We've got a server builder who wants a power supply for their 1U rack servers: mains in, all the usual PC rails out. Figure on 60,000 a year, at a build cost under 40 dollars. It runs day and night at up to 300 W, on 100 to 240 V, with air reaching it at up to 35 °C. Server air runs front to back, so it breathes from inside the server and blows out at the rear. They need 12 V at 25 A, 5 V at 15 A, 3.3 V at 12 A (those last two never over 90 W together), -12 V at 0.3 A and 5 V standby at 2.5 A, with ATX limits for regulation and ripple. It should ride through 10 ms without mains.

Their chassis is fixed. The bay is 41 mm high under the lid, 110 wide and 260 long, fixings included. Measured from the supply's right side, seen from behind, and up from the floor, the rear wall has M3 clearance holes at 4, 20 and 96, all 20.5 up. Its opening runs from 24 to 92 across and 3 to 38 up. One M3 thread sits in the floor, 225 in from the rear wall and 34.5 across. A C13 cord goes in. Out come one 24-pin ATX plug, one 8-pin EPS, two 4-pin 12 V, two 4-pin drive plugs and one serial ATA. Units get changed with the server off and open, using a screwdriver. Keep it under 1.5 kg, and assume people will carry it by its leads.

It must pass IEC 62368-1, and no 12 mm finger may get in. We have the usual power electronics set-up: board assembly, winding, cable making and test in house, with press shops, moulders, machine shops, extruders, die casters and component distributors close by.

## Design

Positions: x runs inward from the rear wall of the server, y from the supply's right side seen from behind, z up from the floor.

**What the chassis and the load settle**

1. *Rating.* I design for 350 W, so that 300 W day and night leaves margin. The rails become 12 V 29 A, 5 V 18 A, 3.3 V 15 A, -12 V 0.5 A and standby 3 A, with 5 V and 3.3 V together held to 100 W.
2. *Heat.* I estimate a loss of 52 W at full load. For a 15 K air rise that takes 52 / (1.2 × 1005 × 15) = 2.9 l/s.
3. *Case size.* The floor thread at 225 puts the far wall at 220, with a short tab beyond it. The rear holes at 4 and 96 suit a case 100 wide.

**Getting a 40 mm fan under a 41 mm lid**

4. *Fan.* A stock 40 x 40 x 28 fan gives about 18 CFM (8.5 l/s) free, which leaves pressure for a crowded case. A 30 mm fan has only 56% of the face area.
5. *Windows.* Sheet above and below the fan would make 40 + 2 × 0.76 = 41.5 mm, too high for the bay. So floor and cover are both cut away at the fan, and its frame fills the openings. The case is 40.5 high.
6. *Rear wall.* The opening is 68 wide. An inlet lying down (31) beside the fan's 38.5 grille needs 69.5. Standing upright it is 23 wide, and both fit.

**One bus, then the rails**

7. *Boost stage.* Rectified 100 V mains gives only about 141 V, where 270 µF stores 2.7 J. A boost stage holds the bus near 390 V at any mains voltage. Down to 321 V the capacitor yields ½ × 270 µF × (390² − 321²) = 6.6 J, or 16 ms at 402 W input.
8. *Rails.* One transformer with a winding for each large rail is cheaper, but a load on one rail shifts the others. I make 12 V in a resonant converter and step it down to 5 V and 3.3 V, each with its own control. A small flyback makes the standby rail.
9. *Rectifiers.* Diodes dropping 0.5 V would lose 29 × 0.5 = 14.5 W and need a second heat sink. Four MOSFETs lose about 0.5 W each and are cooled by their card's copper.

**Finding board area inside 220 mm**

10. *Upright cards.* The main board is 176 x 92. Four cards, 28 high and 146 long in all, add 41 cm² and stand on about 10 cm². Laid flat, they would lengthen the case by some 34 mm, past the floor thread.
11. *Barrier.* Mains parts sit toward the fan and low-voltage parts toward the harness, divided at x = 140. The fan's header is an exception, on the mains side. Both isolating transformers straddle that line. Copper spacing across it is to be 6.4 mm at least.
12. *Heat sink.* Bridge, boost diode and three MOSFETs give 7 + 2 + 5.4 + 1 + 1 = 16.4 W. They share one finned aluminium sink, 84 long, lying along the air stream. Their fully moulded packages need no insulating pads.
13. *Air path.* Air enters through 70 square holes in the harness wall. A film flap closes the empty lane beside the bulk capacitor, so that the air goes along the fins.

**A case that opens for assembly and closes stiff**

14. *Two pieces.* The base has full end walls but side lips only 8.4 high, so the board can be reached from both sides. The cover brings deep skirts, whose tongues stand behind the lips and stop the sides from spreading.
15. *Sheet.* Galvanised steel of 0.76 makes about 0.4 kg of case. Twice the thickness would use up the mass allowance. Three pitches of M3 thread need more than 0.76, so the holes are drawn into collars 1.66 long.
16. *Film.* Soldered leads end 2.7 mm above the steel floor. A 0.5 polycarbonate liner covers the floor and both sides, and a second film lies under the cover.

**Leads that people will carry it by**

17. *Fixed harness.* A detachable harness needs a second set of contacts for all 51 wires. The unit is changed with the server open, so cost decides for wires soldered into the board.
18. *Exit.* The 24-pin plug is about 52 wide and is on before the harness reaches the case. The wall therefore has a notch open at the top, and a slit bushing springs over the bundle. A tie draws the bushing onto the wires, so that the pull goes to the wall and not to the solder.

**How each piece is made at 60,000 a year**

- Base, cover and tail tab: progressive dies from pre-galvanised coil, with no coating afterwards. This asks for one thickness, one bend radius and reliefs where bends meet. The base's last fold is made on a brake.
- Tail tab: spot-welded on. Cut out of the wall itself, it would leave a hole about 17 x 14, which a finger passes.
- Liners: steel-rule die, folded hot.
- Bushing: moulded in flame-retardant nylon.
- Heat sink: extruded, sawn, drilled and tapped. Fin gaps of 3.1 by 8.5 deep spare the extrusion die.
- Main board and cards: etched, drilled and plated FR4, reflowed, then wave-soldered.
- Bought: fan, inlet, wound parts, semiconductors, capacitors, headers, plugs, standoffs, screws and ties.

**Order of assembly**

1. Weld the tail tab and earth stud to the base, clinch in six standoffs, snap in the wired inlet and bolt down its earth lead.
2. Lay the liner in.
3. Screw the power devices to the sink. Solder sink, cards, wound parts and harness into the main board; glue the main transformer, boost choke and bulk capacitor too.
4. Lower the board, drive six screws and plug in the mains leads.
5. Spring the bushing over the wires, slide it into its notch and tie it.
6. Fit the fan with four screws and plug it in.
7. Stick the top film into the cover, lower it and drive four countersunk screws.
8. Test earth, insulation and outputs, then burn in.

**Check against the brief**

- Bay: met. 40.5 high against 41 and 100 wide against 110; 234 from the rear wall to the end of the tab, against 260. The inlet's rim stands 3.5 out through the opening.
- Chassis screws, opening and C13 cord: met. Threads at 4, 20 and 96, all 20.5 up; tab hole at 225 and 34.5. Inlet and grille span 25.5 to 90.75 across and 3.25 to 37.75 up, inside 24 to 92 and 3 to 38. The inlet is a C14.
- Air out at the rear, change with a screwdriver: met. The fan blows outward, and four screws free the unit.
- Plugs: met in kind and number. The shortest leads reach only about 140 mm past the wall, so lengths must be settled on the customer's boards.
- 300 W, rail currents and 100 to 240 V mains: designed for 350 W; to be tested.
- Day and night: life isn't shown. The hours of the fan and the bulk capacitor must be worked out from their makers' ratings at the measured temperatures.
- 35 °C air: to be tested. At 350 W and 100 V, I estimate 76 to 88 °C at the sink, against a shutdown at 100 °C, and up to 111 °C in the boost MOSFET. This is the tightest thermal point.
- ATX regulation and ripple: to be tested. The 5 V rail is close, at an estimated 35 to 48 mV against 50; if it goes over, the step-down card needs more output capacitance.
- 10 ms without mains: 16 ms worked out, 13 ms with the capacitor 20% low; to be tested.
- Under 1.5 kg: about 1.2 kg estimated; to be weighed.
- Carrying by the leads: to be tested on the tied bushing.
- Finger: met. The widest gap in the fan grille is 10.3 mm against 12, and the intake holes are 4.9; bushing and wires fill the harness exit.
- IEC 62368-1: to be tested.
- 40 dollars: not costed; bought parts, made pieces and labour must be priced before release. Coil-steel dies, the soldered harness, the single heat sink and stock bought parts serve it.
- Open: one fan with no spare, so a stopped fan ends in a shutdown; and an unsealed case that lets dust in. The buyer has yet to be asked whether the servers can take both; if not, a spare fan and a filter must be designed in.

design.py (build123d, millimetres) builds the pieces and their assembly, and ends with product, the parts list, where each made piece names the folder of its shop programs. Its other words: bodies: what moves as one, the first standing still; joins: how the copies of a body hold; joints: a tree, each at 0 in the pose drawn; loose: taken away before the rest moves; flexible: thin and springy; cables: drawn only; order: each copy with the way it comes from, and how far; show: about six seconds of the product at work; part_of: the larger machine; in_place: wound, tied or threaded where it sits; yearly: how many are made in a year; spec: the ratings, loads, sizes and flows of such a product; tools: tool points with their payload.

FILE: design.py
"""350 W 1U multi-output server power supply. x runs from the fan wall to the harness wall."""
from math import cos, radians, sin, sqrt, tan

from build123d import *


# Case
L, W, H = 220, 100, 40.5
T = 0.76
R = T  # inside bend radius
RO = R + T
CORNER = 2.2  # relief where two bends meet
SLIT = 0.8
PLAY = 0.1  # where springy sheet or a barb takes up the rest
FIT = 0.25  # where stiff edges meet across a bend
WALL_Y, WALL_H = T + PLAY, H - T
LIP = 8.4
FLANGE = 10
COLLAR_H = 0.9
COVER_SCREWS = [(5, 19.5), (5, 95), (215.5, 6.5), (215.5, 88.5)]
COVER_HEAD, COVER_HOLE = 5.2, 4.1
SKIRT_Z = LIP + 2 * FIT
TONGUE_X = 11
STEP_Z, STEP_ANGLE = 13.5, 25  # the step ends at slits
STEP_FLAT = (WALL_Y - (R + RO) * (1 - cos(radians(STEP_ANGLE)))) / sin(radians(STEP_ANGLE))
KICK_Z, KICK_ANGLE, KICK_FLAT = 4.4, 15, 2  # the tongue's end leans in to find the lip
DIMPLE_X, DIMPLE_Z, DIMPLE_D, DIMPLE_H = [L / 2 + 44 * k for k in range(-2, 3)], 7.5, 1.2, 0.14  # they earth the seam on the lip
NICK_Y = 35.5  # in the cover's rear edge
MOUNT_Y, MOUNT_Z = (4, 20, 96), 20.5  # M3 threads for the server chassis

# Fan 40 x 40 x 28, holes on a square of 32
FAN, FAN_DEEP, FAN_HOLES, FAN_Y = 40, 28, 32, 71.5
FAN_Z = H - FAN / 2
FAN_SCREWS = [(FAN_Y + a * FAN_HOLES / 2, FAN_Z + b * FAN_HOLES / 2) for a in (-1, 1) for b in (-1, 1)]
FAN_HEAD, FAN_HOLE, FAN_THREAD, FAN_BORE = 4.8, 4.1, 3.9, 3.5
FAN_FLANGE, FAN_CORNER = 4, 3
NOTCH_X, NOTCH_W = T + FAN_DEEP + 0.3, FAN + 0.6
NOTCH_Y = FAN_Y - NOTCH_W / 2, FAN_Y + NOTCH_W / 2
NOTCH_RELIEF, NOTCH_R, NOTCH_LIP = 1.5, 2, 3.5
GRILLE_D, GRILLE_H, GRILLE_HUB, SPOKE, SPOKES, GRILLE_R = 38.5, 34.5, 18, 3, 6, 1

# Inlet IEC 60320 C14, standing upright
INLET_Y, INLET_Z, INLET_CUT, INLET_DEEP = 37, 20.5, (20, 27.5), 16
INLET_TAGS = {"L": (2, 7), "N": (2, -7), "PE": (-2, 0)}
TAG, TAG_W, TAG_T = 8, 4.8, 0.8

# Harness wall
TAIL_Y, TAIL_W, TAIL_L, TAIL_R, TAIL_HOLE, TAIL_HOLE_X = 34.5, 17, 14, 2, 4, 5
TAIL_H = 11  # the leg that is spot-welded to the wall
EXIT_Y, BUSH_BORE, BUSH_NECK, BUSH_D, BUSH_L = 72, 16.8, 21, 24, 4.4
COLLET_D, COLLET_L, COLLET_TIE = 20, 7.5, 5  # from the wall's middle inward
BUSH_SLIT, BUSH_KEY = 1.5, 2  # the key keeps the slit under the cover
EXIT_Z, EXIT_W = WALL_H - FIT - BUSH_D / 2, BUSH_NECK + 2 * FIT
FRONT_FLANGES = [(CORNER, NOTCH_Y[0]), (NOTCH_Y[1], W - CORNER)]
REAR_FLANGES = [(CORNER, EXIT_Y - BUSH_D / 2 - 1), (EXIT_Y + BUSH_D / 2 + 1, W - CORNER)]
VENT, VENT_PITCH, VENT_R = 4.9, 5.8, 0.5  # 42% of the face is open
VENTS = [(y, z) for y in (W / 2 + (i + 0.5) * VENT_PITCH for i in range(-8, 8)) for z in (WALL_H / 2 + (j + 0.5) * VENT_PITCH for j in range(-3, 3))
         if (abs(y - TAIL_Y) > TAIL_W / 2 or z > TAIL_H + VENT) and (abs(y - EXIT_Y) > EXIT_W / 2 + VENT or z < EXIT_Z - EXIT_W / 2 - VENT)]

# Main board and liners
BOARD_X, BOARD_Y, BOARD_T = (33, 209), (4, 96), 1.6
POSTS = [(x, y) for x in (38, 204) for y in (9, 91)] + [(152, 32.5), (148.5, 91)]  # corners, and each side of the main transformer
EARTH_AT, STUD_FOOT, NUT_H, LUG_T, TOOTHED_T = (20, 12), 0.8, 3.2, 0.8, 0.5
LUG_Z = T + STUD_FOOT + NUT_H  # between two nuts
POST_D, POST_H, POST_HOLE, CLINCH = 5.4, 5, 3.5, 0.12
DECK = POST_H + BOARD_T
LINER_T, LINER_R, LINER_X, LINER_Y, LINER_HOLE = 0.5, 1, (31, 209.5), 3, POST_D + 0.6
ROOF_X, ROOF_Y, ROOF_Z = (32, 160), (2, W - 2), WALL_H - LINER_T
LINER_H = ROOF_Z - FIT
BAFFLE_X, BAFFLE_Y, BAFFLE_Z, BAFFLE_SLIT = 98, (4.5, 25), DECK + 2, 3

# Heat sink and the devices on it
SINK_Y, WEB, FIN, FIN_L, FIN_PITCH, FIN_FIRST, FINS, FRONT_FINS = 82, 4.5, 1.1, 8.5, 4.2, 6, 7, 3
SINK_H = FIN_FIRST + (FINS - 1) * FIN_PITCH + FIN / 2
SCREW_Z = FIN_FIRST + 2.5 * FIN_PITCH
PRIMARY_X = 46, 130
BRIDGE_X, BOOST_FET_X, BOOST_DIODE_X, LOW_FET_X, HIGH_FET_X = 72.5, 90, 101.5, 113, 124.5
PRIMARY_DEVICES = BRIDGE_X, BOOST_FET_X, BOOST_DIODE_X, LOW_FET_X, HIGH_FET_X
PIN_D, PIN_IN, PIN_END, PIN_MOUTH, KNURL = 2, 6, 8, 2.6, 0.09
PIN_POINT = PIN_D / 2 / tan(radians(59))
SINK_PINS = [(x, SINK_Y + WEB / 2) for x in (PRIMARY_X[0] + PIN_END, PRIMARY_X[1] - PIN_END)]
FULL_PACK_TAB, BRIDGE_T = 2.7, 3.5

# Leads about each part's origin, in the order of its pins; TO-220 leads are staggered for creepage
LEAD_OUT = BOARD_T + 1.5
FET_LEADS = [(-2.54, -4), (0, -8.5), (2.54, -4)]
DIODE_LEADS = FET_LEADS[::2]
BRIDGE_LEADS = [(5.08 * k, -4) for k in (1.5, 0.5, -0.5, -1.5)]
MAIN_LEADS = [(-15.2, y) for y in (14, -14)] + [(15.2, y) for y in (14, 8.9, 3.8, -3.8, -8.9, -14)]
STANDBY_LEADS = [(-7.6, y) for y in (7.5, 2.5, -2.5, -7.5)] + [(7.6, y) for y in (5, -5)]
FILTER_LEADS = [(x, y) for x in (-7.5, 7.5) for y in (-4, 4)]
BOOST_LEADS = [(-6, 8), (6, 8)]
BULK_LEADS = [(0, 5), (0, -5)]
HEADER_LEADS = [(2.54 * i, 2.54 * j) for i in range(-3, 4) for j in (0.5, -0.5)]
BARRIER_X = 140
MAIN_AT, STANDBY_AT, BOOST_AT, BULK_AT = (BARRIER_X, 54), (BARRIER_X, 15), (73, 48), (99.5, 42)
FILTER_AT = [(49.5, 35), (49.5, 65)]
MAINS_PINS = {"N": (47, 10), "L": (54.92, 10)}  # JST VH, 7.92 pitch
FAN_PINS = {"red": (37, 84.5), "black": (37, 82)}  # JST XH, 2.5 pitch

# Cards, upright on right-angle headers: middle of the back face, length, places of the headers
CARDS = {"Step-down card": ((184, 34), 46, (-11.5, 11.5)), "Control card": ((102.7, 66), 39, (-9.5, 9.5)), "Supervisor card": ((197, 86), 22, (0,)),
         "Rectifier card": ((167, 80), 39, (-9.5, 9.5))}
CARD_H, CARD_LIFT, HEADER_UP, HEADER_OUT = 28, 1, 4.3, 4.4
HEADER_AT = [(x + along, y - HEADER_OUT) for (x, y), _, headers in CARDS.values() for along in headers]
CARD_HOLES = [(x, HEADER_UP - y) for x, y in HEADER_LEADS]
CONTROL_PINS = "RN PG BDRIVE PG VSENSE PG VCC VCC LINE PG STBY PG SNS PG", "LVG PG HOT " + "- " * 9 + "HVG HB"
SUPERVISOR_PINS = "SHUNT+ SHUNT- BUSOK PWR_OK FAULT PS_ON +5VSB +5V +12V +3V3 GND GND GND GND"
RECTIFIER_PINS = "SA " * 8 + "GND " * 6, "GND " * 5 + "+12V " + "SB " * 8

# Harness of 18 AWG wire: first pad, columns, count and colour of each rail
WIRE_D, WIRE_HOLE, WIRE_PITCH = 2, 1.4, 3.5
RAILS = {"+12V": ((191, 47), 5, 13, "yellow"), "+5V": ((171.5, 39), 4, 8, "red"), "+3V3": ((194.5, 40), 4, 4, "orange"),
         "GND": ((191, 58), 5, 22, "black"), "PWR_OK": ((164.5, 42.5), 1, 1, "grey"), "PS_ON": ((164.5, 39), 1, 1, "green"),
         "NEG12": ((161, 42.5), 1, 1, "blue"), "+5VSB": ((161, 39), 1, 1, "purple")}
WIRE_PADS = {rail: [(x + k % columns * WIRE_PITCH, y + k // columns * WIRE_PITCH) for k in range(count)] for rail, ((x, y), columns, count, _) in RAILS.items()}

# Plugs: ATX and EPS at 4.2 pitch, drive plugs at 5.08
PLUG_PITCH, PLUG_BODY, PLUG_NOSE, DRIVE_PITCH = 4.2, 11, 9, 5.08
ATX_PINS = "+3V3 +3V3 GND +5V GND +5V GND PWR_OK +5VSB +12V +12V +3V3 +3V3 NEG12 GND PS_ON GND GND GND - +5V +5V +5V GND".split()
DRIVE_PINS = "+12V GND GND +5V".split()
DRIVE_W, DRIVE_H, DRIVE_BODY, DRIVE_NOSE, DRIVE_NOSE_H = 21, 8, 8, 10, 6.4
TIE_W, TIE_T, PACKING = 3.6, 1.1, 0.55 * WIRE_D

BOTTOM_UP = Align.CENTER, Align.CENTER, Align.MIN
FROM_X = Align.MIN, Align.CENTER, Align.CENTER


def shifted(at, points):
    return [(at[0] + x, at[1] + y) for x, y in points]


# Main board: places, leads and drill of each part that is a piece of its own
SOLDERED = {
    "bridge": ([(BRIDGE_X, SINK_Y)], BRIDGE_LEADS, 1.6),
    "fet": ([(x, SINK_Y) for x in (BOOST_FET_X, LOW_FET_X, HIGH_FET_X)], FET_LEADS, 1.2),
    "diode": ([(BOOST_DIODE_X, SINK_Y)], DIODE_LEADS, 1.2),
    "main": ([MAIN_AT], MAIN_LEADS, 2.1),
    "standby": ([STANDBY_AT], STANDBY_LEADS, 1.1),
    "filter": (FILTER_AT, FILTER_LEADS, 1.3),
    "boost": ([BOOST_AT], BOOST_LEADS, 1.3),
    "bulk": ([BULK_AT], BULK_LEADS, 2),
    "header": (HEADER_AT, HEADER_LEADS, 1),
    "pin": (SINK_PINS, [(0, 0)], PIN_D + 0.2),
}


def block(xs, ys, zs):
    """A box between two values on each axis."""
    low, high = (Vector(*map(end, (xs, ys, zs))) for end in (min, max))
    return Pos(low) * Solid.make_box(*(high - low))


def grille():
    with BuildSketch() as openings:
        Circle(GRILLE_D / 2)
        Rectangle(GRILLE_D, GRILLE_H, mode=Mode.INTERSECT)
        Circle(GRILLE_HUB / 2, mode=Mode.SUBTRACT)
        with PolarLocations(GRILLE_D / 4, SPOKES, start_angle=90):
            Rectangle(GRILLE_D / 2 + 2, SPOKE, mode=Mode.SUBTRACT)
        corners = [v for v in openings.vertices() if abs(abs(v.Y) - GRILLE_H / 2) > 0.01 or abs(v.X) < SPOKE]
        fillet([v for v in corners if abs(v.Y) > 0.01], GRILLE_R)
    return openings.sketch


def make_base():
    with BuildPart() as base:
        # floor, end walls and top flanges
        with BuildSketch(Plane.XZ.offset(-WALL_Y)), Locations((L / 2, WALL_H / 2)):
            RectangleRounded(L, WALL_H, RO)
            RectangleRounded(L - 2 * T, WALL_H - 2 * T, R, mode=Mode.SUBTRACT)
            Rectangle(L - 2 * FLANGE, H, align=(Align.CENTER, Align.MIN), mode=Mode.SUBTRACT)
        extrude(amount=-(W - 2 * WALL_Y))
        add([block((0, L), ys, zs) for ys in ((0, CORNER), (W - CORNER, W)) for zs in ((0, CORNER), (WALL_H - CORNER, H))], mode=Mode.SUBTRACT)
        # side lips
        with BuildSketch(Plane.YZ.offset(CORNER)):
            with Locations((W / 2, LIP)):
                RectangleRounded(W, 2 * LIP, RO)
                RectangleRounded(W - 2 * T, 2 * (LIP - T), R, mode=Mode.SUBTRACT)
            Rectangle(W, LIP, align=Align.MIN, mode=Mode.INTERSECT)
        extrude(amount=L - 2 * CORNER)
        add([block((0, L), ys, (CORNER, LIP)) for ys in ((0, T), (W - T, W))])
        # the wall runs straight up before the fan, which stands in a window of the floor
        add([block((0, FLANGE), NOTCH_Y, (WALL_H - CORNER, H)), block((0, NOTCH_X), NOTCH_Y, (0, RO))], mode=Mode.SUBTRACT)
        add(block((0, T), (NOTCH_Y[0] + SLIT, NOTCH_Y[1] - SLIT), (FAN_Z, H)))
        # fan wall
        with BuildSketch(Plane.YZ):
            with Locations((FAN_Y, FAN_Z)):
                add(grille())
            with Locations((INLET_Y, INLET_Z)):
                RectangleRounded(*INLET_CUT, 1)
        extrude(amount=T, mode=Mode.SUBTRACT)
        with Locations(*[Plane((0, y, z), z_dir=(-1, 0, 0)) for y, z in FAN_SCREWS]):
            CounterSinkHole(FAN_HOLE / 2, FAN_HEAD / 2, T, 90)
        # harness wall
        with BuildSketch(Plane.YZ.offset(L - T)):
            with Locations(*VENTS):
                RectangleRounded(VENT, VENT, VENT_R)
            with Locations((EXIT_Y, EXIT_Z + H / 2)):
                SlotCenterToCenter(H, EXIT_W, rotation=90)
                Rectangle(BUSH_KEY + 2 * FIT, H + BUSH_D + 2 * FIT)
        extrude(amount=T, mode=Mode.SUBTRACT)
        add(block((L - FLANGE, L), (REAR_FLANGES[0][1], REAR_FLANGES[1][0]), (WALL_H - CORNER, H)), mode=Mode.SUBTRACT)
        # tapped collars, and holes for the clinched posts
        with Locations(*[Plane((0, y, MOUNT_Z), z_dir=(1, 0, 0)) for y in MOUNT_Y], *[Plane((x, y, WALL_H), z_dir=(0, 0, -1)) for x, y in COVER_SCREWS]):
            Cylinder((3 + T) / 2, T + COLLAR_H, align=BOTTOM_UP)
            Cylinder(3 / 2, T + COLLAR_H, align=BOTTOM_UP, mode=Mode.SUBTRACT)
        with Locations(*POSTS):
            Hole(POST_D / 2, T)
    return base.part


def angle(plane, long, high, t, r):
    """Section of a bent strip: its outer corner lies at the plane's origin, its legs along the plane's x and y."""
    with BuildSketch() as section:
        RectangleRounded(2 * long, 2 * high, r + t, align=Align.MIN)
        with Locations((t, t)):
            RectangleRounded(2 * long, 2 * high, r, align=Align.MIN, mode=Mode.SUBTRACT)
        Rectangle(long, high, align=Align.MIN, mode=Mode.INTERSECT)
    return plane * section.sketch


def hanging(x, y, z):
    """A plane with x along the case and y downward."""
    return Plane((x, y, z), x_dir=(1, 0, 0), z_dir=(0, 1, 0))


def make_tail_tab():
    with BuildPart() as tab:
        extrude(angle(Plane.XZ, TAIL_L, TAIL_H, T, R), amount=TAIL_W / 2, both=True)
        fillet(tab.edges().filter_by(Axis.Z).group_by(Axis.X)[-1], TAIL_R)
        with Locations((TAIL_HOLE_X, 0)):
            Hole(TAIL_HOLE / 2)
    return tab.part


def make_cover():
    with BuildPart() as cover:
        with BuildSketch(Plane.YZ):
            with Locations((W / 2, 0)):
                RectangleRounded(W, 2 * H, RO)
                RectangleRounded(W - 2 * T, 2 * WALL_H, R, mode=Mode.SUBTRACT)
            with Locations((0, SKIRT_Z)):
                Rectangle(W, H, align=Align.MIN, mode=Mode.INTERSECT)
        extrude(amount=L)
        # tongues that step in behind the lips of the base
        add(block((TONGUE_X, L - TONGUE_X), (0, W), (0, STEP_Z)), mode=Mode.SUBTRACT)
        with BuildSketch(Plane.YZ.offset(TONGUE_X + SLIT)):
            with BuildLine():
                bend = JernArc((T / 2, STEP_Z), (0, -1), R + T / 2, STEP_ANGLE)
                ramp = Line(bend @ 1, bend @ 1 + (bend % 1) * STEP_FLAT)
                back = JernArc(ramp @ 1, ramp % 1, R + T / 2, -STEP_ANGLE)
                land = Line(back @ 1, (WALL_Y + T / 2, KICK_Z))
                kick = JernArc(land @ 1, land % 1, R + T / 2, KICK_ANGLE)
                Line(kick @ 1, kick @ 1 + (kick % 1) * KICK_FLAT)
            trace(line_width=T)
        tongue = extrude(amount=L - 2 * (TONGUE_X + SLIT), dir=(1, 0, 0))
        mirror(tongue, Plane.XZ.offset(-W / 2))
        for depth, mode in ((0, Mode.ADD), (T, Mode.SUBTRACT)):
            with Locations(*[Plane((x, W / 2 + side * (W / 2 - WALL_Y - depth), DIMPLE_Z), z_dir=(0, side, 0)) for x in DIMPLE_X for side in (-1, 1)]):
                Cone(DIMPLE_D / 2 + DIMPLE_H, DIMPLE_D / 2, DIMPLE_H, align=BOTTOM_UP, mode=mode)
        # fan notch, with a lip turned down behind the fan between two reliefs
        with BuildSketch(Plane.XY.offset(WALL_H)):
            with Locations((0, FAN_Y)):
                Rectangle(2 * (NOTCH_X + RO), NOTCH_W)
            with Locations(*[(NOTCH_X + RO, FAN_Y + side * (NOTCH_W - NOTCH_RELIEF) / 2) for side in (-1, 1)], (L, NICK_Y)):
                SlotCenterToCenter(NOTCH_RELIEF / 2, NOTCH_RELIEF)
        extrude(amount=T, mode=Mode.SUBTRACT)
        fillet(cover.edges().filter_by(Axis.Z).group_by(Axis.X)[0].filter_by_position(Axis.Y, FAN_Y, NOTCH_Y[1] + 1), NOTCH_R)
        extrude(angle(hanging(NOTCH_X, FAN_Y, H), RO + 1, NOTCH_LIP, T, R), amount=NOTCH_W / 2 - NOTCH_RELIEF, both=True)
        with Locations(*[(x, y, H) for x, y in COVER_SCREWS]):
            CounterSinkHole(COVER_HOLE / 2, COVER_HEAD / 2, T, 90)
    return cover.part


def make_liner():
    with BuildPart() as liner:
        with BuildSketch(Plane.YZ.offset(LINER_X[0])):
            with Locations((W / 2, T + H)):
                RectangleRounded(W - 2 * LINER_Y, 2 * H, LINER_R + LINER_T)
                RectangleRounded(W - 2 * (LINER_Y + LINER_T), 2 * (H - LINER_T), LINER_R, mode=Mode.SUBTRACT)
            Rectangle(W, LINER_H, align=Align.MIN, mode=Mode.INTERSECT)
        extrude(amount=LINER_X[1] - LINER_X[0])
        with Locations(*POSTS):
            Hole(LINER_HOLE / 2)
    return liner.part


def make_top_liner():
    """Film under the cover, over the mains side; its flap shuts the empty lane, so that the air goes along the fins."""
    root = BAFFLE_X + LINER_R + LINER_T
    with BuildPart() as liner:
        add(block(ROOF_X, ROOF_Y, (ROOF_Z, WALL_H)))
        add(block((0, root + BAFFLE_SLIT), (0, BAFFLE_Y[1] + BAFFLE_SLIT), (0, H)), mode=Mode.SUBTRACT)
        extrude(angle(hanging(BAFFLE_X, BAFFLE_Y[0], WALL_H), root + BAFFLE_SLIT - BAFFLE_X, WALL_H - BAFFLE_Z, LINER_T, LINER_R), amount=BAFFLE_Y[1] - BAFFLE_Y[0], dir=(0, 1, 0))
    return liner.part


BUSH_BORE_LINE = [(-COLLET_L, BUSH_BORE / 2 + 0.3), (-COLLET_TIE, BUSH_BORE / 2), (BUSH_L / 2, BUSH_BORE / 2 + 0.6)]


def make_bushing():
    """A slit ring: it springs over the wires, its groove sits in the notch of the harness wall, and a tie draws its collet shut on them."""
    groove, lean = (T + FIT) / 2, 0.2
    flange = [(BUSH_L / 2 - lean, BUSH_D / 2), (groove + lean, BUSH_D / 2), (groove, BUSH_NECK / 2)]
    with BuildPart() as bushing:
        with BuildSketch():
            Polygon(*BUSH_BORE_LINE, *flange, *[(-x, r) for x, r in flange[::-1]], (-BUSH_L / 2, COLLET_D / 2), (lean - COLLET_L, COLLET_D / 2), align=None)
        revolve(axis=Axis.X)
        add(block((-1, 1), (-BUSH_KEY / 2, BUSH_KEY / 2), (-COLLET_D / 2, lean - BUSH_D / 2)))
        with BuildSketch(Plane.YZ):
            Polygon((0, 0), (BUSH_SLIT, BUSH_BORE), (-BUSH_SLIT, BUSH_BORE), align=None)
        extrude(amount=COLLET_L, both=True, mode=Mode.SUBTRACT)
    return bushing.part


def sink_profile():
    """Fins on the back, and on the front above the devices."""
    heights = [FIN_FIRST + k * FIN_PITCH for k in range(FINS)]
    with BuildSketch() as profile:
        Rectangle(WEB, SINK_H, align=Align.MIN)
        with Locations(*[(WEB + FIN_L / 2, z) for z in heights], *[(-FIN_L / 2, z) for z in heights[-FRONT_FINS:]]):
            Rectangle(FIN_L, FIN)
        fillet(profile.vertices(), 0.5)
    return profile.sketch


def make_primary_sink():
    with BuildPart() as body:
        with BuildSketch(Plane.YZ.offset(PRIMARY_X[0])):
            add(sink_profile())
        extrude(amount=PRIMARY_X[1] - PRIMARY_X[0])
        for x in PRIMARY_DEVICES:
            with Locations(Plane((x, 0, SCREW_Z), z_dir=(0, -1, 0))):
                Hole(3 / 2, WEB + 1)
        # a pin is pressed home on the drill's cone
        with Locations(*[Plane((x, WEB / 2, 0), z_dir=(0, 0, -1)) for x, _ in SINK_PINS]):
            CounterSinkHole(PIN_D / 2, PIN_MOUTH / 2, PIN_IN, 90)
        with Locations(*[(x, WEB / 2, PIN_IN) for x, _ in SINK_PINS]):
            Cone(PIN_D / 2, 0, PIN_POINT, align=BOTTOM_UP, mode=Mode.SUBTRACT)
    return body.part


def make_main_board():
    with BuildPart() as board:
        with BuildSketch():
            with Locations((BOARD_X[0], BOARD_Y[0])):
                Rectangle(BOARD_X[1] - BOARD_X[0], BOARD_Y[1] - BOARD_Y[0], align=Align.MIN)
            with Locations(*POSTS):
                Circle(POST_HOLE / 2, mode=Mode.SUBTRACT)
            for places, leads, drill in SOLDERED.values():
                with Locations(*[hole for at in places for hole in shifted(at, leads)]):
                    Circle(drill / 2, mode=Mode.SUBTRACT)
            with Locations(*[at for pads in WIRE_PADS.values() for at in pads]):
                Circle(WIRE_HOLE / 2, mode=Mode.SUBTRACT)
        extrude(amount=BOARD_T)
    return board.part


def make_card(name):
    _, length, headers = CARDS[name]
    with BuildPart() as card:
        with BuildSketch():
            Rectangle(length, CARD_H, align=(Align.CENTER, Align.MIN))
            with Locations(*[(x, 0) for x in headers]), Locations(*CARD_HOLES):
                Circle(SOLDERED["header"][2] / 2, mode=Mode.SUBTRACT)
        extrude(amount=BOARD_T)
    return card.part

# Bought parts

def make_fan_frame():
    with BuildPart() as frame:
        with BuildSketch(Plane.YZ, Plane.YZ.offset(FAN_DEEP - FAN_FLANGE)):
            RectangleRounded(FAN, FAN, FAN_CORNER)
        extrude(amount=FAN_FLANGE)
        # barrel, and a rib along each corner that fills the case's notch
        with BuildSketch(Plane.YZ):
            Circle(FAN / 2 + 0.5)
            Rectangle(FAN, FAN, mode=Mode.INTERSECT)
            with GridLocations(FAN_HOLES, FAN_HOLES, 2, 2):
                RectangleRounded(FAN - FAN_HOLES, FAN - FAN_HOLES, FAN_CORNER)
        extrude(amount=FAN_DEEP)
        # seam at the inlet flange
        with BuildSketch(Plane.YZ.offset(FAN_DEEP - FAN_FLANGE)):
            Rectangle(FAN, FAN)
            RectangleRounded(FAN - 0.4, FAN - 0.4, FAN_CORNER, mode=Mode.SUBTRACT)
        extrude(amount=-0.2, mode=Mode.SUBTRACT)
        with BuildSketch(Plane.YZ):
            Circle(FAN / 2 - 1)
            with GridLocations(FAN_HOLES, FAN_HOLES, 2, 2):
                Circle(FAN_BORE / 2)
        extrude(amount=FAN_DEEP, mode=Mode.SUBTRACT)
        # motor seat on four struts, and its bearing tube
        with BuildSketch(Plane.YZ):
            Circle(11)
            with PolarLocations(15, 4, start_angle=30):
                Rectangle(9, 1.4)
        extrude(amount=4)
        with BuildSketch(Plane.YZ):
            Circle(4)
        extrude(amount=20)
    return frame.part


def make_fan_rotor():
    with BuildPart() as rotor:
        add(Solid.make_cylinder(11, 22.8, Plane.YZ.offset(4.2)))
        add(Solid.make_cylinder(4.05, 16, Plane.YZ.offset(4.2)), mode=Mode.SUBTRACT)
        with BuildSketch(Plane.YZ) as blades, PolarLocations(14.2, 5):
            Rectangle(8.4, 1.8)
        add([Pos(X=8) * Solid.extrude_linear_with_rotation(Plane.YZ * blade, (0, 0, 0), (17, 0, 0), 55) for blade in blades.sketch_local.faces()])
    return rotor.part


def make_inlet():
    """IEC 60320 C14: recess 24.25 x 16.3, pins 2 x 4, 14 apart, earth 4 off and 3 longer."""
    face, floor, wide, high = -3.5, 13.5, INLET_CUT[0] - 2 * PLAY, INLET_CUT[1] - 2 * PLAY
    with BuildPart() as inlet:
        with BuildSketch(Plane.YZ):
            RectangleRounded(23, 31, 1)
        extrude(amount=face)
        with BuildSketch(Plane.YZ):
            RectangleRounded(wide, high, 1)
        extrude(amount=INLET_DEEP)
        with BuildSketch(Plane.YZ.offset(face)) as recess:
            Rectangle(16.3, 24.25)
            chamfer(recess.vertices().group_by(Axis.X)[0], 4.8)
            fillet(recess.vertices().group_by(Axis.X)[-1], 2)
        extrude(amount=floor - face, mode=Mode.SUBTRACT)
        for name, (y, z) in INLET_TAGS.items():
            add(block((floor - (15 if name == "PE" else 12), INLET_DEEP), (y - 2, y + 2), (z - 1, z + 1)))
            with Locations((INLET_DEEP, y, z)):
                Box(TAG, TAG_W, TAG_T, align=FROM_X)
        # snap barbs behind the wall
        with BuildSketch(Plane.XZ):
            Polygon((T + 0.05, high / 2), (6, high / 2), (T + 0.05, high / 2 + 0.6), align=None)
            mirror(about=Plane.XZ)
        extrude(amount=4, both=True)
    return inlet.part


def make_tag_sleeve():
    """Shrunk over a tag and the end of its lead."""
    with BuildPart() as sleeve:
        with BuildSketch(Plane.YZ):
            RectangleRounded(TAG_W + 1, 3.4, 1)
            Rectangle(TAG_W, TAG_T, mode=Mode.SUBTRACT)
        extrude(amount=TAG + 3)
        with Locations(Plane.YZ.offset(TAG + 3)):
            Hole(2.4 / 2, 3)
    return sleeve.part


def flat_screw(head, land, d, length):
    """Undercut countersunk head with a cross recess; the origin is the middle of its top."""
    with BuildPart() as screw:
        with BuildSketch(Plane.XZ):
            Polygon((0, 0), (0, -length), (d / 2, -length), (d / 2, (land - head) / 2), (land / 2, (land - head) / 2), (head / 2, 0), align=None)
        revolve(axis=Axis.Z)
        with BuildSketch(Plane.XZ, Plane.YZ):
            Polygon((-1.5, 0), (0, -1.8), (1.5, 0), align=None)
        extrude(amount=0.35, both=True, mode=Mode.SUBTRACT)
    return screw.part


def pan_screw(length):
    with BuildPart() as screw:
        Cylinder(2.8, 2.4, align=BOTTOM_UP)
        fillet(screw.edges().sort_by(Axis.Z)[-1], 1.2)
        with Locations((0, 0, -length)):
            Cylinder(1.5, length, align=BOTTOM_UP)
        with BuildSketch(Plane.XZ, Plane.YZ):
            Polygon((-1.5, 2.4), (0, 0.6), (1.5, 2.4), align=None)
        extrude(amount=0.35, both=True, mode=Mode.SUBTRACT)
    return screw.part


def ring(outer, bore, height):
    with BuildPart() as part:
        Cylinder(outer / 2, height, align=BOTTOM_UP)
        Hole(bore / 2)
    return part.part


def make_standoff():
    with BuildPart() as standoff:
        add([ring(POST_D, 3, POST_H), ring(POST_D + CLINCH, 3, T)])
    return standoff.part


def make_earth_stud():
    """ISO 13918 PT M4 x 10."""
    with BuildPart() as stud:
        Cylinder(5.5 / 2, STUD_FOOT, align=BOTTOM_UP)
        Cylinder(4 / 2, 10, align=BOTTOM_UP)
    return stud.part


def make_earth_nut():
    with BuildPart() as nut:
        with BuildSketch():
            RegularPolygon(7 / 2, 6, major_radius=False)
            Circle(4 / 2, mode=Mode.SUBTRACT)
        extrude(amount=NUT_H)
    return nut.part


def make_lug():
    with BuildPart() as lug:
        add(ring(8, 4.3, LUG_T))
        add(block((3, 8), (-1.8, 1.8), (0, LUG_T)))
        add(Solid.make_cylinder(1.8, 5, Plane((7, 0, 1.8), z_dir=(1, 0, 0))))
    return lug.part


def make_sink_pin():
    with BuildPart() as pin:
        with Locations((0, 0, -LEAD_OUT)):
            Cylinder(PIN_D / 2, LEAD_OUT, align=BOTTOM_UP)
        Cylinder((PIN_D + KNURL) / 2, PIN_IN, align=BOTTOM_UP)
    return pin.part


def device(leads, blade, wide, tab, thick, hole):
    """A power package with its back at y = 0, standing on formed leads."""
    with BuildPart() as part:
        add([block((-wide / 2, wide / 2), (0, -tab), (4, SCREW_Z + 3.2)), block((-wide / 2, wide / 2), (0, -thick), (4, SCREW_Z - 3.3))])
        with Locations(Plane((0, 0, SCREW_Z), z_dir=(0, 1, 0))):
            Hole(hole / 2)
        for x, y in leads:
            across = x - blade / 2, x + blade / 2
            add([block(across, (-2.3, -2.8), (2, 4)), block(across, (-2.3, y), (2, 2.5)), block(across, (y - 0.25, y + 0.25), (-LEAD_OUT, 2.5))])
    return part.part


def wire_leads(kind, up):
    _, leads, drill = SOLDERED[kind]
    return [Solid.make_cylinder((drill - 0.25) / 2, LEAD_OUT + up, Plane((x, y, -LEAD_OUT))) for x, y in leads]


def transformer(kind, wide, deep, high):
    """Two ferrite halves round a winding on a pinned bobbin."""
    row, leg = SOLDERED[kind][1][-1][0], wide / 10
    with BuildPart() as part:
        add(block((-deep / 2, deep / 2), (-wide / 2, wide / 2), (0, high)))
        add(block((-deep, deep), (leg - wide / 2, wide / 2 - leg), (leg + 1, high - leg)), mode=Mode.SUBTRACT)
        with Locations((0, 0, leg + 1)):
            Cylinder(wide / 2 - leg - 0.3, high - 2 * leg - 1, align=BOTTOM_UP)
        add([block((side * deep / 2, side * (row + 2)), (-wide / 2, wide / 2), (0, leg + 1)) for side in (-1, 1)])
        add(wire_leads(kind, 1))
    return part.part


def choke(kind, d, thick, axis):
    """A wound ring core, upright on a pinned base."""
    with BuildPart() as part:
        with BuildSketch(axis.shift_origin((0, 0, d / 2 + 1))):
            Circle(d / 2)
            Circle(d / 6, mode=Mode.SUBTRACT)
        extrude(amount=thick / 2, both=True)
        fillet(part.edges().filter_by(GeomType.CIRCLE), d / 8)
        Box(19, 2 * SOLDERED[kind][1][-1][1] + 3, 2, align=BOTTOM_UP)
        add(wire_leads(kind, 1))
    return part.part


def make_bulk_capacitor():
    with BuildPart() as capacitor:
        Cylinder(15, 25, align=BOTTOM_UP)
        fillet(capacitor.edges().filter_by(GeomType.CIRCLE), 1)
        add(wire_leads("bulk", 1))
    return capacitor.part


def make_header():
    with BuildPart() as header:
        Box(7 * 2.54, 2 * 2.54, 2.5, align=BOTTOM_UP)
        for (x, y), (_, up) in zip(HEADER_LEADS, CARD_HOLES):
            across, z = (x - 0.32, x + 0.32), CARD_LIFT + up
            add([block(across, (y - 0.32, y + 0.32), (-LEAD_OUT, z + 0.32)), block(across, (y, HEADER_OUT + 1.2), (z - 0.32, z + 0.32))])
    return header.part


def cavities(columns):
    """Places on a plug's wire face, in the order of its pins; the second row lies under the latch."""
    return [Pos(0, ((columns - 1) / 2 - k) * -PLUG_PITCH, z * PLUG_PITCH) for z in (-0.5, 0.5) for k in range(columns)]


def power_plug(columns):
    """Two rows at 4.2 pitch, with a thumb latch; it mates toward +x."""
    top = PLUG_PITCH + 0.6
    with BuildPart() as plug:
        Box(PLUG_BODY, columns * PLUG_PITCH + 1.2, 2 * top, align=FROM_X)
        for k, at in enumerate(cavities(columns)):
            with BuildSketch(Plane.YZ.shift_origin(at.position).offset(PLUG_BODY)) as nose:
                Rectangle(3.6, 3.6)
                if (k % columns + 1 + 2 * (k // columns)) % 4 > 1:
                    chamfer(nose.vertices().group_by(Axis.Y)[0], 0.9)
                Rectangle(2, 2, mode=Mode.SUBTRACT)
        extrude(amount=PLUG_NOSE)
        with BuildSketch(Plane.XZ):
            Polygon((0, top + 3), (7, top + 1.8), (7, top), (9, top), (9, top + 1.8), (13.5, top + 1.8), (13.5, top + 0.6), (14.5, top + 0.6),
                    (16, top + 3), (7, top + 3), (0, top + 4.2), align=None)
        extrude(amount=2.8, both=True)
    return plug.part


SERIAL_CAVITIES = [Pos(0, (1.5 - k) * DRIVE_PITCH, -1.5) for k in range(4)]
DRIVE_CAVITIES = [Pos(DRIVE_BODY / 2, (1.5 - k) * DRIVE_PITCH, -DRIVE_H / 2) * Rot(0, -90, 0) for k in range(4)]


def make_drive_plug():
    """Its leads leave at a right angle. Seen on its contacts with the chamfers up, 12 V is on the left."""
    with BuildPart() as plug:
        Box(DRIVE_BODY, DRIVE_W, DRIVE_H, align=FROM_X)
        with BuildSketch(Plane.YZ.offset(DRIVE_BODY)) as nose:
            Rectangle(DRIVE_W, DRIVE_NOSE_H)
            chamfer(nose.vertices().group_by(Axis.Y)[0], 1.4)
            with GridLocations(DRIVE_PITCH, 0, 4, 1):
                Circle(1.4, mode=Mode.SUBTRACT)
        extrude(amount=DRIVE_NOSE)
    return plug.part


def make_drive_cap():
    """It sticks on the plug's nose until the plug is needed; its cheeks lie along the body."""
    with BuildPart() as cap:
        Box(DRIVE_BODY + DRIVE_NOSE + 1, DRIVE_W + 2.4, DRIVE_H, align=FROM_X)
        chamfer(cap.edges().filter_by(Axis.Z).group_by(Axis.X)[-1], 1)
        Box(DRIVE_BODY, DRIVE_W, DRIVE_H, align=FROM_X, mode=Mode.SUBTRACT)
        Box(DRIVE_BODY + DRIVE_NOSE, DRIVE_W, DRIVE_NOSE_H, align=FROM_X, mode=Mode.SUBTRACT)
    return cap.part


def make_serial_plug():
    """Serial ATA power plug; the key of its L-shaped slot is at the end away from 12 V."""
    with BuildPart() as plug:
        Box(16, 24, 6, align=FROM_X)
        add([block((10, 16), (-10.3, 10.3), (0, 1.3)), block((10, 16), (-10.3, -9), (-1.3, 0))], mode=Mode.SUBTRACT)
    return plug.part


def tie(bore):
    """A cable tie drawn tight round the x axis, its head toward +y."""
    with BuildPart() as part:
        with BuildSketch(Plane.YZ):
            Circle(bore / 2 + TIE_T)
            Circle(bore / 2, mode=Mode.SUBTRACT)
        extrude(amount=TIE_W / 2, both=True)
        with BuildSketch(Plane.XZ.offset(-bore / 2 - 0.2)):
            RectangleRounded(5.5, 5.5, 1)
        extrude(amount=-4.5)
    return part.part


# The harness

def eps_pins(columns):
    return ["GND"] * columns + ["+12V"] * columns


def lying(x, y, heading, up):
    return Pos(x, y, up) * Rot(0, 0, heading)


TRUNK = [*[(L + out, EXIT_Y, EXIT_Z, 1) for out in (-COLLET_L - 1, 5.5, 9.5)], (239, 61, 17, 1), (241, 38, 10, 1)]  # x, y, z, and how far the wires spread
FOLD = [(245, 13, 10, 1.1), (260, 1, 11, 1.4), (285, 1, 12, 1.6), (276, 2, 24, 1.2), (254, 18, 25, 1), (260.5, 68, 24, 1), (269.5, 126, 22, 1)]
LOOP = FOLD[:-1] + [(275, 100, 20, 0.4), (285, 115, 16, 0.4), (282, 99, 14, 0.4), (274, 80, 14, 0.4)]
PLUGS = {  # place, pins, places of the wires, and the way from the trunk
    "8-pin plug-1": (lying(288, 219, 165, 4.8), eps_pins(4), cavities(4), FOLD + [(286, 160, 18, 1.3), (301, 197, 12, 1)]),
    "24-pin plug-1": (lying(279, 182, 163, 4.8), ATX_PINS, cavities(12), FOLD + [(283, 151, 13, 1)]),
    "4-pin plug-1": (lying(252, 91, 110, 4.8), eps_pins(2), cavities(2), LOOP + [(262, 70, 10, 0.4)]),
    "4-pin plug-2": (lying(266, 80, 100, 4.8), eps_pins(2), cavities(2), LOOP + [(272, 64, 10, 0.4)]),
    "Drive plug-1": (lying(246, 127, 106, 22) * Rot(0, 10, 0), DRIVE_PINS, DRIVE_CAVITIES,
                     [(235, 12, 14, 1), (234, 12, 25, 1), (238, 30, 25, 1), (243, 60, 17, 1), (248, 90, 15, 1), (246, 115, 10, 1.5)]),
    "Drive plug-2": (lying(284, 88, 72, DRIVE_H / 2) * Rot(180, 0, 0), DRIVE_PINS, DRIVE_CAVITIES, [(256, 26, 5, 1), (272, 52, 8, 1), (281, 78, 15, 1.5)]),
    "Serial plug-1": (lying(263, 108, 110, 3), DRIVE_PINS, SERIAL_CAVITIES, [(255, 40, 5, 1), (271, 70, 13, 1)]),
}


def packed(count):
    """Places of so many wires in a round bundle, from its upper right to its lower left."""
    return sorted((Vector(PACKING * sqrt(k + 0.5), 0).rotate(Axis.Z, 137.5 * k) for k in range(count)), key=lambda p: p.X - p.Y)


def bundle_d(count):
    """Inside a tie, which bites into the insulation."""
    return round(2 * PACKING * sqrt(count) + WIRE_D / 2, 1)


def headings(points):
    ahead = [(Vector(b[:3]) - Vector(a[:3])).normalized() for a, b in zip(points, points[1:])]
    return [(a + b).normalized() for a, b in zip(ahead[:1] + ahead, ahead + ahead[-1:])]


def stations(way):
    """A frame at each point of a way, with x along it; the bundle runs square through the wall."""
    ways = [Vector(1, 0, 0)] * 3 + headings(way)[3:]
    return [Plane(p[:3], x_dir=x, z_dir=x.cross(Vector(0, 0, 1).cross(x))).location for p, x in zip(way, ways)]


def cable(colour, d, points, first, last):
    ways = [first, *headings(points)[1:-1], last]
    return {"d": d, "finish": f"{colour} plastic", "through": [["frame", [round(v, 2) for v in p], [round(v, 3) for v in way]] for p, way in zip(points, ways)]}


def harness():
    wires = [(place, rail, at, way) for place, pins, ats, way in PLUGS.values() for rail, at in zip(pins, ats) if rail != "-"]
    wires[:FOLDED] = sorted(wires[:FOLDED], key=lambda wire: (wire[0] == PLUGS["24-pin plug-1"][0], list(RAILS).index(wire[1])))
    pads, branch, cables = {rail: iter(places) for rail, places in WIRE_PADS.items()}, packed(FOLDED) + 3 * packed(len(DRIVE_PINS)), []
    for k, ((place, rail, at, way), trunk) in enumerate(zip(wires, packed(WIRES))):
        x, y = next(pads[rail])
        points = [(x, y, DECK), (x + 2, y + 0.5, DECK + 9)] + [(192, y + 4, DECK + 18)] * (x < 186)
        frames = stations(TRUNK + way + [tuple(place.position)])
        for n, (frame, (*_, spread)) in enumerate(zip(frames, TRUNK + way)):
            u, v, _ = trunk if n < len(TRUNK) else branch[k]
            points.append(tuple((frame * Pos(0, u * spread, v * spread)).position))
        points += [tuple((place * at * Pos(back, 0, 0)).position) for back in (-6, 0)]
        cables.append(cable(RAILS[rail][3], WIRE_D, points, (0, 0, 1), Vector(points[-1]).sub(points[-2]).normalized()))
    return cables


def inner_leads():
    tag = {name: (INLET_DEEP + TAG, INLET_Y + y, INLET_Z + z) for name, (y, z) in INLET_TAGS.items()}
    ahead, down = (1, 0, 0), (0, 0, -1)
    return [
        # soldered to the inlet's tags on the bench; the earth lead is green and yellow
        cable("green", 2.4, [tag["PE"], (30, 32, 17), (24, 29, 8), (EARTH_AT[0], EARTH_AT[1] + 12, LUG_Z + 1.8)], ahead, (0, -1, 0)),
        # the plugs on the mains and fan leads are not drawn: the leads end on the board's headers
        cable("brown", 2.4, [tag["L"], (33, 33, 30), (46, 16, 30), (*MAINS_PINS["L"], DECK + 11)], ahead, down),
        cable("blue", 2.4, [tag["N"], (32, 34, 16), (36, 19, 25), (43, 11, 26), (*MAINS_PINS["N"], DECK + 11)], ahead, down),
        *[cable(colour, 1.2, [(x, y, z + 1.5 * k) for x, y, z in ((9, FAN_Y + FAN / 2, 17), (14, 94, 17), (28, 93.5, 17), (34, 89, 18))] + [(*pin, DECK + 7)], (0, 1, 0), down)
          for k, (colour, pin) in enumerate(FAN_PINS.items())],
    ]


WIRES = sum(count for _, _, count, _ in RAILS.values())
FOLDED = WIRES - 3 * len(DRIVE_PINS)
TIES, LEAD_TIES = (stations(TRUNK + PLUGS[name][3]) for name in ("8-pin plug-1", "Drive plug-1"))

if __name__ == "__main__":
    def on_board(kind):
        return [Location((x, y, DECK)) for x, y in SOLDERED[kind][0]]

    def on_sink(x, out):
        return Location((x, SINK_Y - out, DECK + SCREW_Z), (90, 0, 0))

    def upright(name):
        return Location((*CARDS[name][0], DECK + CARD_LIFT), (90, 0, 0)) * make_card(name)

    post, pin, nut, sleeve, header = make_standoff(), make_sink_pin(), make_earth_nut(), make_tag_sleeve(), make_header()
    cover_screw, fan_screw = flat_screw(COVER_HEAD, COVER_HOLE, 3, 5), flat_screw(FAN_HEAD, FAN_HOLE, FAN_THREAD, 10)
    board_screw, device_screw = pan_screw(6), pan_screw(8)
    fet, bundle_tie = device(FET_LEADS, 0.8, 10.2, FULL_PACK_TAB, 4.6, 3.2), tie(bundle_d(FOLDED))
    filter_choke, four_pin, drive_plug, drive_cap = choke("filter", 22, 11, Plane.XZ), power_plug(2), make_drive_plug(), make_drive_cap()
    assembly = Compound(children=[
        Location() * make_base(),  # Base-1
        Location((L, TAIL_Y, 0)) * make_tail_tab(),  # Tail tab-1
        Location() * make_cover(),  # Cover-1
        Location() * make_top_liner(),  # Top liner-1
        *[Location((x, y, H)) * cover_screw for x, y in COVER_SCREWS],  # Cover screw
        Location((T, FAN_Y, FAN_Z)) * make_fan_frame(),  # Fan frame-1
        Location((T, FAN_Y, FAN_Z)) * make_fan_rotor(),  # Fan rotor-1
        *[Location((0, y, z), (0, -90, 0)) * fan_screw for y, z in FAN_SCREWS],  # Fan screw
        Location((0, INLET_Y, INLET_Z)) * make_inlet(),  # Inlet-1
        *[Location((INLET_DEEP, INLET_Y + y, INLET_Z + z)) * sleeve for y, z in INLET_TAGS.values()],  # Tag sleeve
        *[Location(at) * post for at in POSTS],  # Standoff
        Location((*EARTH_AT, T)) * make_earth_stud(),  # Earth stud-1
        Location((*EARTH_AT, LUG_Z), (0, 0, 90)) * make_lug(),  # Earth lug-1
        Location((*EARTH_AT, LUG_Z + LUG_T)) * ring(8, 4.3, TOOTHED_T),  # Toothed washer-1
        *[Location((*EARTH_AT, z)) * nut for z in (LUG_Z - NUT_H, LUG_Z + LUG_T + TOOTHED_T)],  # Earth nut
        Location() * make_liner(),  # Liner-1
        Location((0, 0, POST_H)) * make_main_board(),  # Main board-1
        *[Location((x, y, DECK)) * board_screw for x, y in POSTS],  # Board screw
        Location((0, SINK_Y, DECK)) * make_primary_sink(),  # Primary heat sink-1
        *[place * pin for place in on_board("pin")],  # Solder pin
        on_board("bridge")[0] * device(BRIDGE_LEADS, 1.2, 22, BRIDGE_T, BRIDGE_T, 3.4),  # Bridge rectifier-1
        *[place * fet for place in on_board("fet")],  # Primary MOSFET
        on_board("diode")[0] * device(DIODE_LEADS, 0.8, 10.2, FULL_PACK_TAB, 4.6, 3.2),  # Boost diode-1
        *[on_sink(x, BRIDGE_T if x == BRIDGE_X else FULL_PACK_TAB) * device_screw for x in PRIMARY_DEVICES],  # Device screw
        on_board("main")[0] * transformer("main", 33, 22, 27),  # Main transformer-1
        on_board("standby")[0] * transformer("standby", 20, 6, 20),  # Standby transformer-1
        *[place * filter_choke for place in on_board("filter")],  # Filter choke
        on_board("boost")[0] * choke("boost", 28, 19, Plane.YZ),  # Boost choke-1
        on_board("bulk")[0] * make_bulk_capacitor(),  # Bulk capacitor-1
        *[place * header for place in on_board("header")],  # Card header
        upright("Step-down card"),  # Step-down card-1
        upright("Control card"),  # Control card-1
        upright("Supervisor card"),  # Supervisor card-1
        upright("Rectifier card"),  # Rectifier card-1
        Location((L - T / 2, EXIT_Y, EXIT_Z)) * make_bushing(),  # Bushing-1
        Location((L - T / 2 - COLLET_TIE, EXIT_Y, EXIT_Z), (180, 0, 0)) * tie(COLLET_D),  # Anchor tie-1
        TIES[1] * Rot(180, 0, 0) * tie(bundle_d(WIRES)),  # Trunk tie-1
        LEAD_TIES[7] * Rot(90, 0, 0) * tie(bundle_d(len(DRIVE_PINS))),  # Lead tie-1
        *[TIES[k] * Rot(turn, 0, 0) * bundle_tie for k, turn in ((9, 120), (10, 20), (11, 10))],  # Cable tie
        PLUGS["24-pin plug-1"][0] * power_plug(12),  # 24-pin plug-1
        PLUGS["8-pin plug-1"][0] * power_plug(4),  # 8-pin plug-1
        *[PLUGS[f"4-pin plug-{k}"][0] * four_pin for k in (1, 2)],  # 4-pin plug
        *[PLUGS[f"Drive plug-{k}"][0] * drive_plug for k in (1, 2)],  # Drive plug
        *[PLUGS[f"Drive plug-{k}"][0] * drive_cap for k in (1, 2)],  # Drive plug cap
        PLUGS["Serial plug-1"][0] * make_serial_plug(),  # Serial plug-1
    ])


def copies(name, count, first=1):
    return [f"{name}-{k}" for k in range(first, first + count)]


def put(names, way, travel):
    return {"put": names, "from": way, "travel": travel}


def thread(male, d, pitch, start, end):
    return [{"male": male, "d": d, "pitch": pitch, "from": [0, 0, start], "to": [0, 0, end]}]


UP, DOWN, FRONT, REAR, SIDE = [0, 0, 1], [0, 0, -1], [-1, 0, 0], [1, 0, 0], [0, -1, 0]
FAN_NAME = "fan 40 x 28 12 V 5 W 18 CFM 250 Pa"

PRIMARY_PARTS = ["Bridge rectifier-1", "Boost diode-1", *copies("Primary MOSFET", 3)]
LARGE_PARTS = ["Main transformer-1", "Standby transformer-1", "Boost choke-1", "Bulk capacitor-1", *copies("Filter choke", 2)]
CAP_AXES = {k: PLUGS[f"Drive plug-{k}"][0].x_axis for k in (1, 2)}
CARD_HEADERS = dict(zip(CARDS, (copies("Card header", 2), copies("Card header", 2, 3), ["Card header-5"], copies("Card header", 2, 6))))

product = {
    "name": "350 W 1U multi-output server power supply",
    "yearly": 60000,
    "pieces": {
        "Base": {"folder": "base", "material": "galvanised steel DX51D", "finish": "zinc steel"},
        "Cover": {"folder": "cover", "material": "galvanised steel DX51D", "finish": "zinc steel"},
        "Tail tab": {"folder": "tail_tab", "material": "galvanised steel DX51D", "finish": "zinc steel"},
        "Top liner": {"folder": "top_liner", "material": "PC V0", "finish": "black plastic", "flexible": True},
        "Liner": {"folder": "liner", "material": "PC V0", "finish": "black plastic", "flexible": True},
        "Bushing": {"folder": "bushing", "material": "PA6 V0", "finish": "black plastic"},
        "Primary heat sink": {"folder": "primary_sink", "material": "aluminium 6063-T6", "finish": "aluminium"},
        "Main board": {"folder": "main_board", "material": "FR4", "finish": "green plastic"},
        "Step-down card": {"folder": "step_down_card", "material": "FR4", "finish": "green plastic"},
        "Control card": {"folder": "control_card", "material": "FR4", "finish": "green plastic"},
        "Supervisor card": {"folder": "supervisor_card", "material": "FR4", "finish": "green plastic"},
        "Rectifier card": {"folder": "rectifier_card", "material": "FR4", "finish": "green plastic"},
        "Cover screw": {"bought": "undercut countersunk cross-head screw M3x5, thin head 5.2 x 0.55", "material": "steel", "finish": "zinc steel", "threads": thread(True, 3, 0.5, -0.6, -5)},
        "Fan screw": {"bought": "countersunk cross-head fan tapping screw 3.9x10, small head 4.8", "material": "steel", "finish": "zinc steel", "threads": thread(True, FAN_THREAD, -1.3, -0.6, -10)},
        # board and device screws are ordered with a locking patch on the thread
        "Board screw": {"bought": "ISO7045 M3x6"},
        "Device screw": {"bought": "ISO7045 M3x8"},
        "Standoff": {"bought": "self-clinching standoff for thin sheet M3x5, barrel 5.4", "material": "steel", "finish": "zinc steel", "threads": thread(False, 3, 0.5, POST_H, 0)},
        "Earth stud": {"bought": "weld stud ISO 13918 PT M4x10", "material": "steel", "finish": "steel", "threads": thread(True, 4, 0.7, STUD_FOOT, 10)},
        "Earth nut": {"bought": "ISO4032 M4"},
        "Toothed washer": {"bought": "toothed lock washer DIN 6797 A4.3", "material": "steel", "finish": "zinc steel"},
        "Earth lug": {"bought": "crimp ring terminal M4, 18 AWG", "material": "copper", "finish": "tin"},
        "Solder pin": {"bought": "knurled solder pin 2 x 9", "material": "brass", "finish": "tin"},
        "Tag sleeve": {"bought": "adhesive-lined heat-shrink sleeve 6.4 x 11, 600 V", "material": "PVC", "finish": "black plastic"},
        "Fan frame": {"bought": FAN_NAME, "material": "PBT-GF30 V0", "finish": "black plastic", "grams": 30},
        "Fan rotor": {"bought": FAN_NAME, "material": "PBT-GF30 V0", "finish": "black plastic", "grams": 15},
        "Inlet": {"bought": "IEC 60320 C14 snap-in inlet 250 V 10 A", "material": "PA6 V0", "finish": "black plastic", "grams": 9},
        # the five devices on the primary sink lie on thermal paste, which is not drawn
        "Bridge rectifier": {"bought": "bridge rectifier GBU8K 800 V 8 A, 7 W loss", "finish": "black plastic", "grams": 4},
        # the mean of 5.4 W in the boost switch and 1 W in each of the half bridge
        "Primary MOSFET": {"bought": "MOSFET 600 V 0.19 ohm TO-220 full pack, 2.5 W loss", "finish": "black plastic", "grams": 2},
        "Boost diode": {"bought": "SiC diode 650 V 6 A TO-220 full pack, 2 W loss", "finish": "black plastic", "grams": 2},
        "Main transformer": {"bought": "resonant transformer PQ32/25, 32:2+2:2, primary 360 uH, leakage 60 uH, taped core, reinforced insulation", "material": "ferrite", "finish": "yellow plastic", "grams": 75},
        "Standby transformer": {"bought": "flyback transformer EF20, 5 V 3 A, 17 V auxiliary, reinforced insulation", "material": "ferrite", "finish": "yellow plastic", "grams": 14},
        "Filter choke": {"bought": "common-mode choke 2 x 5 mH 5 A", "material": "ferrite", "finish": "copper", "grams": 16},
        "Boost choke": {"bought": "powder-core choke 600 uH 5 A", "material": "ferrite", "finish": "copper", "grams": 55},
        "Bulk capacitor": {"bought": "snap-in electrolytic capacitor 270 uF 450 V, 30 x 25", "finish": "dark brown plastic", "grams": 28},
        "Card header": {"bought": "right-angle pin header 2 x 7, 2.54 pitch, short posts of 3 at both ends, 3 A a pin", "material": "brass", "finish": "black plastic", "grams": 1.5},
        **{name: {"bought": "cable tie 3.6 x 100", "material": "PA6", "finish": "white plastic"} for name in ("Anchor tie", "Trunk tie", "Lead tie", "Cable tie")},
        "24-pin plug": {"bought": "ATX 24-pin plug with crimp contacts, 4.2 pitch", "material": "PA6 V0", "finish": "white plastic"},
        "8-pin plug": {"bought": "EPS 8-pin plug with crimp contacts, 4.2 pitch", "material": "PA6 V0", "finish": "white plastic"},
        "4-pin plug": {"bought": "ATX 4-pin plug with crimp contacts, 4.2 pitch", "material": "PA6 V0", "finish": "white plastic"},
        "Drive plug": {"bought": "right-angle 4-pin drive plug, 5.08 pitch", "material": "PA6 V0", "finish": "white plastic"},
        "Drive plug cap": {"bought": "dust cap for a 4-pin drive plug", "material": "PA6 V0", "finish": "#ff5a30 plastic"},
        "Serial plug": {"bought": "serial ATA power plug", "material": "PBT-GF30 V0", "finish": "black plastic"},
    },
    "bodies": {"frame": ["Base-1"], "rotor": ["Fan rotor-1"], "cap 1": ["Drive plug cap-1"], "cap 2": ["Drive plug cap-2"]},
    "joins": [
        ["Inlet-1", "Base-1", "snap"],
        ["Tail tab-1", "Base-1", "weld"],  # two spots
        ["Earth stud-1", "Base-1", "weld"],  # by capacitor discharge
        ["Top liner-1", "Cover-1", "glue"],  # self-adhesive
        ["Anchor tie-1", "Bushing-1", "tie"],
        *[[name, "Inlet-1", "glue"] for name in copies("Tag sleeve", 3)],
        *[[name, "Base-1", "press"] for name in copies("Standoff", len(POSTS))],  # clinched
        *[[name, "Primary heat sink-1", "press"] for name in copies("Solder pin", 2)],
        *[[name, "Main board-1", "solder"] for name in PRIMARY_PARTS + LARGE_PARTS + copies("Solder pin", 2) + copies("Card header", len(HEADER_AT))],
        *[[name, "Main board-1", "glue"] for name in ("Main transformer-1", "Boost choke-1", "Bulk capacitor-1")],  # too heavy for their leads alone
        *[[name, f"{card}-1", "solder"] for card, headers in CARD_HEADERS.items() for name in headers],
    ],
    "joints": [{"name": "fan", "type": "hinge", "on": "frame", "moves": "rotor", "at": [T + FAN_DEEP / 2, FAN_Y, FAN_Z], "axis": [1, 0, 0]},
               *[{"name": f"cap {k}", "type": "slide", "on": "frame", "moves": f"cap {k}", "at": list(axis.position), "axis": list(axis.direction), "range": [0, 20], "loose": True}
                 for k, axis in CAP_AXES.items()]],
    "cables": harness() + inner_leads(),
    "order": [
        {"put": ["Base-1"]},
        put(["Tail tab-1"], REAR, 15), put(["Earth stud-1"], UP, 45),
        put(copies("Standoff", len(POSTS)), DOWN, 10),
        {"group": "inlet", "steps": [{"put": ["Inlet-1"]}, put(copies("Tag sleeve", 3), REAR, 15)]},
        put(["@inlet"], FRONT, 35),
        *[put([name], UP, 45) for name in ("Earth nut-1", "Earth lug-1", "Toothed washer-1", "Earth nut-2")],
        put(["Liner-1"], UP, 45),
        {"group": "primary", "steps": [{"put": ["Primary heat sink-1"]}, put(copies("Solder pin", 2), DOWN, 12), put(PRIMARY_PARTS, SIDE, 15),
                                       put(copies("Device screw", 5), SIDE, 15)]},
        *[{"group": card.lower(), "steps": [{"put": [f"{card}-1"]}, put(headers, SIDE, 15)]} for card, headers in CARD_HEADERS.items()],
        {"group": "board", "steps": [{"put": ["Main board-1"]}, put(["@primary"], UP, 40),
                                     *[put([f"@{card.lower()}"], UP, 40) for card in CARDS], put(LARGE_PARTS, UP, 40)]},
        put(["@board"], UP, 45),
        put(copies("Board screw", len(POSTS)), UP, 45),
        # the harness comes with its plugs on and is soldered in before the board is lowered; its wires go into the bushing through the slit
        put(["Bushing-1"], UP, 30),
        put(["Fan frame-1", "Fan rotor-1"], UP, 45),
        put(copies("Fan screw", 4), FRONT, 15),
        *[put([name], UP, 30) for name in PLUGS],
        *[put([f"Drive plug cap-{k}"], list(axis.direction), 20) for k, axis in CAP_AXES.items()],
        {"put": ["Anchor tie-1", "Trunk tie-1", "Lead tie-1", *copies("Cable tie", 3)], "in_place": "tied"},
        {"group": "cover", "steps": [{"put": ["Cover-1"]}, put(["Top liner-1"], DOWN, 40)]},
        put(["@cover"], UP, 45),
        put(copies("Cover screw", 4), UP, 12),
    ],
    "show": [{"move": {"fan": 2880}, "seconds": 6, "steady": True}],
    "part_of": "1U rack server",
    "spec": {
        "size": [None, None, H], "volts": 240, "watts": 350,  # the top of 100 to 240 V; watts put out
        "mates": [["Inlet-1", "C14"], ["Fan frame-1", "fan 40"], ["Base-1", "fan 40 seat"]],
        "swap": {"pull": UP, "grip": "Cover-1", "tools": True},  # unscrewed, drawn back until the inlet clears the server's wall, then lifted
        "air": {"in": [1, 0, 0], "watts": 52, "rise": 15},
    },
}
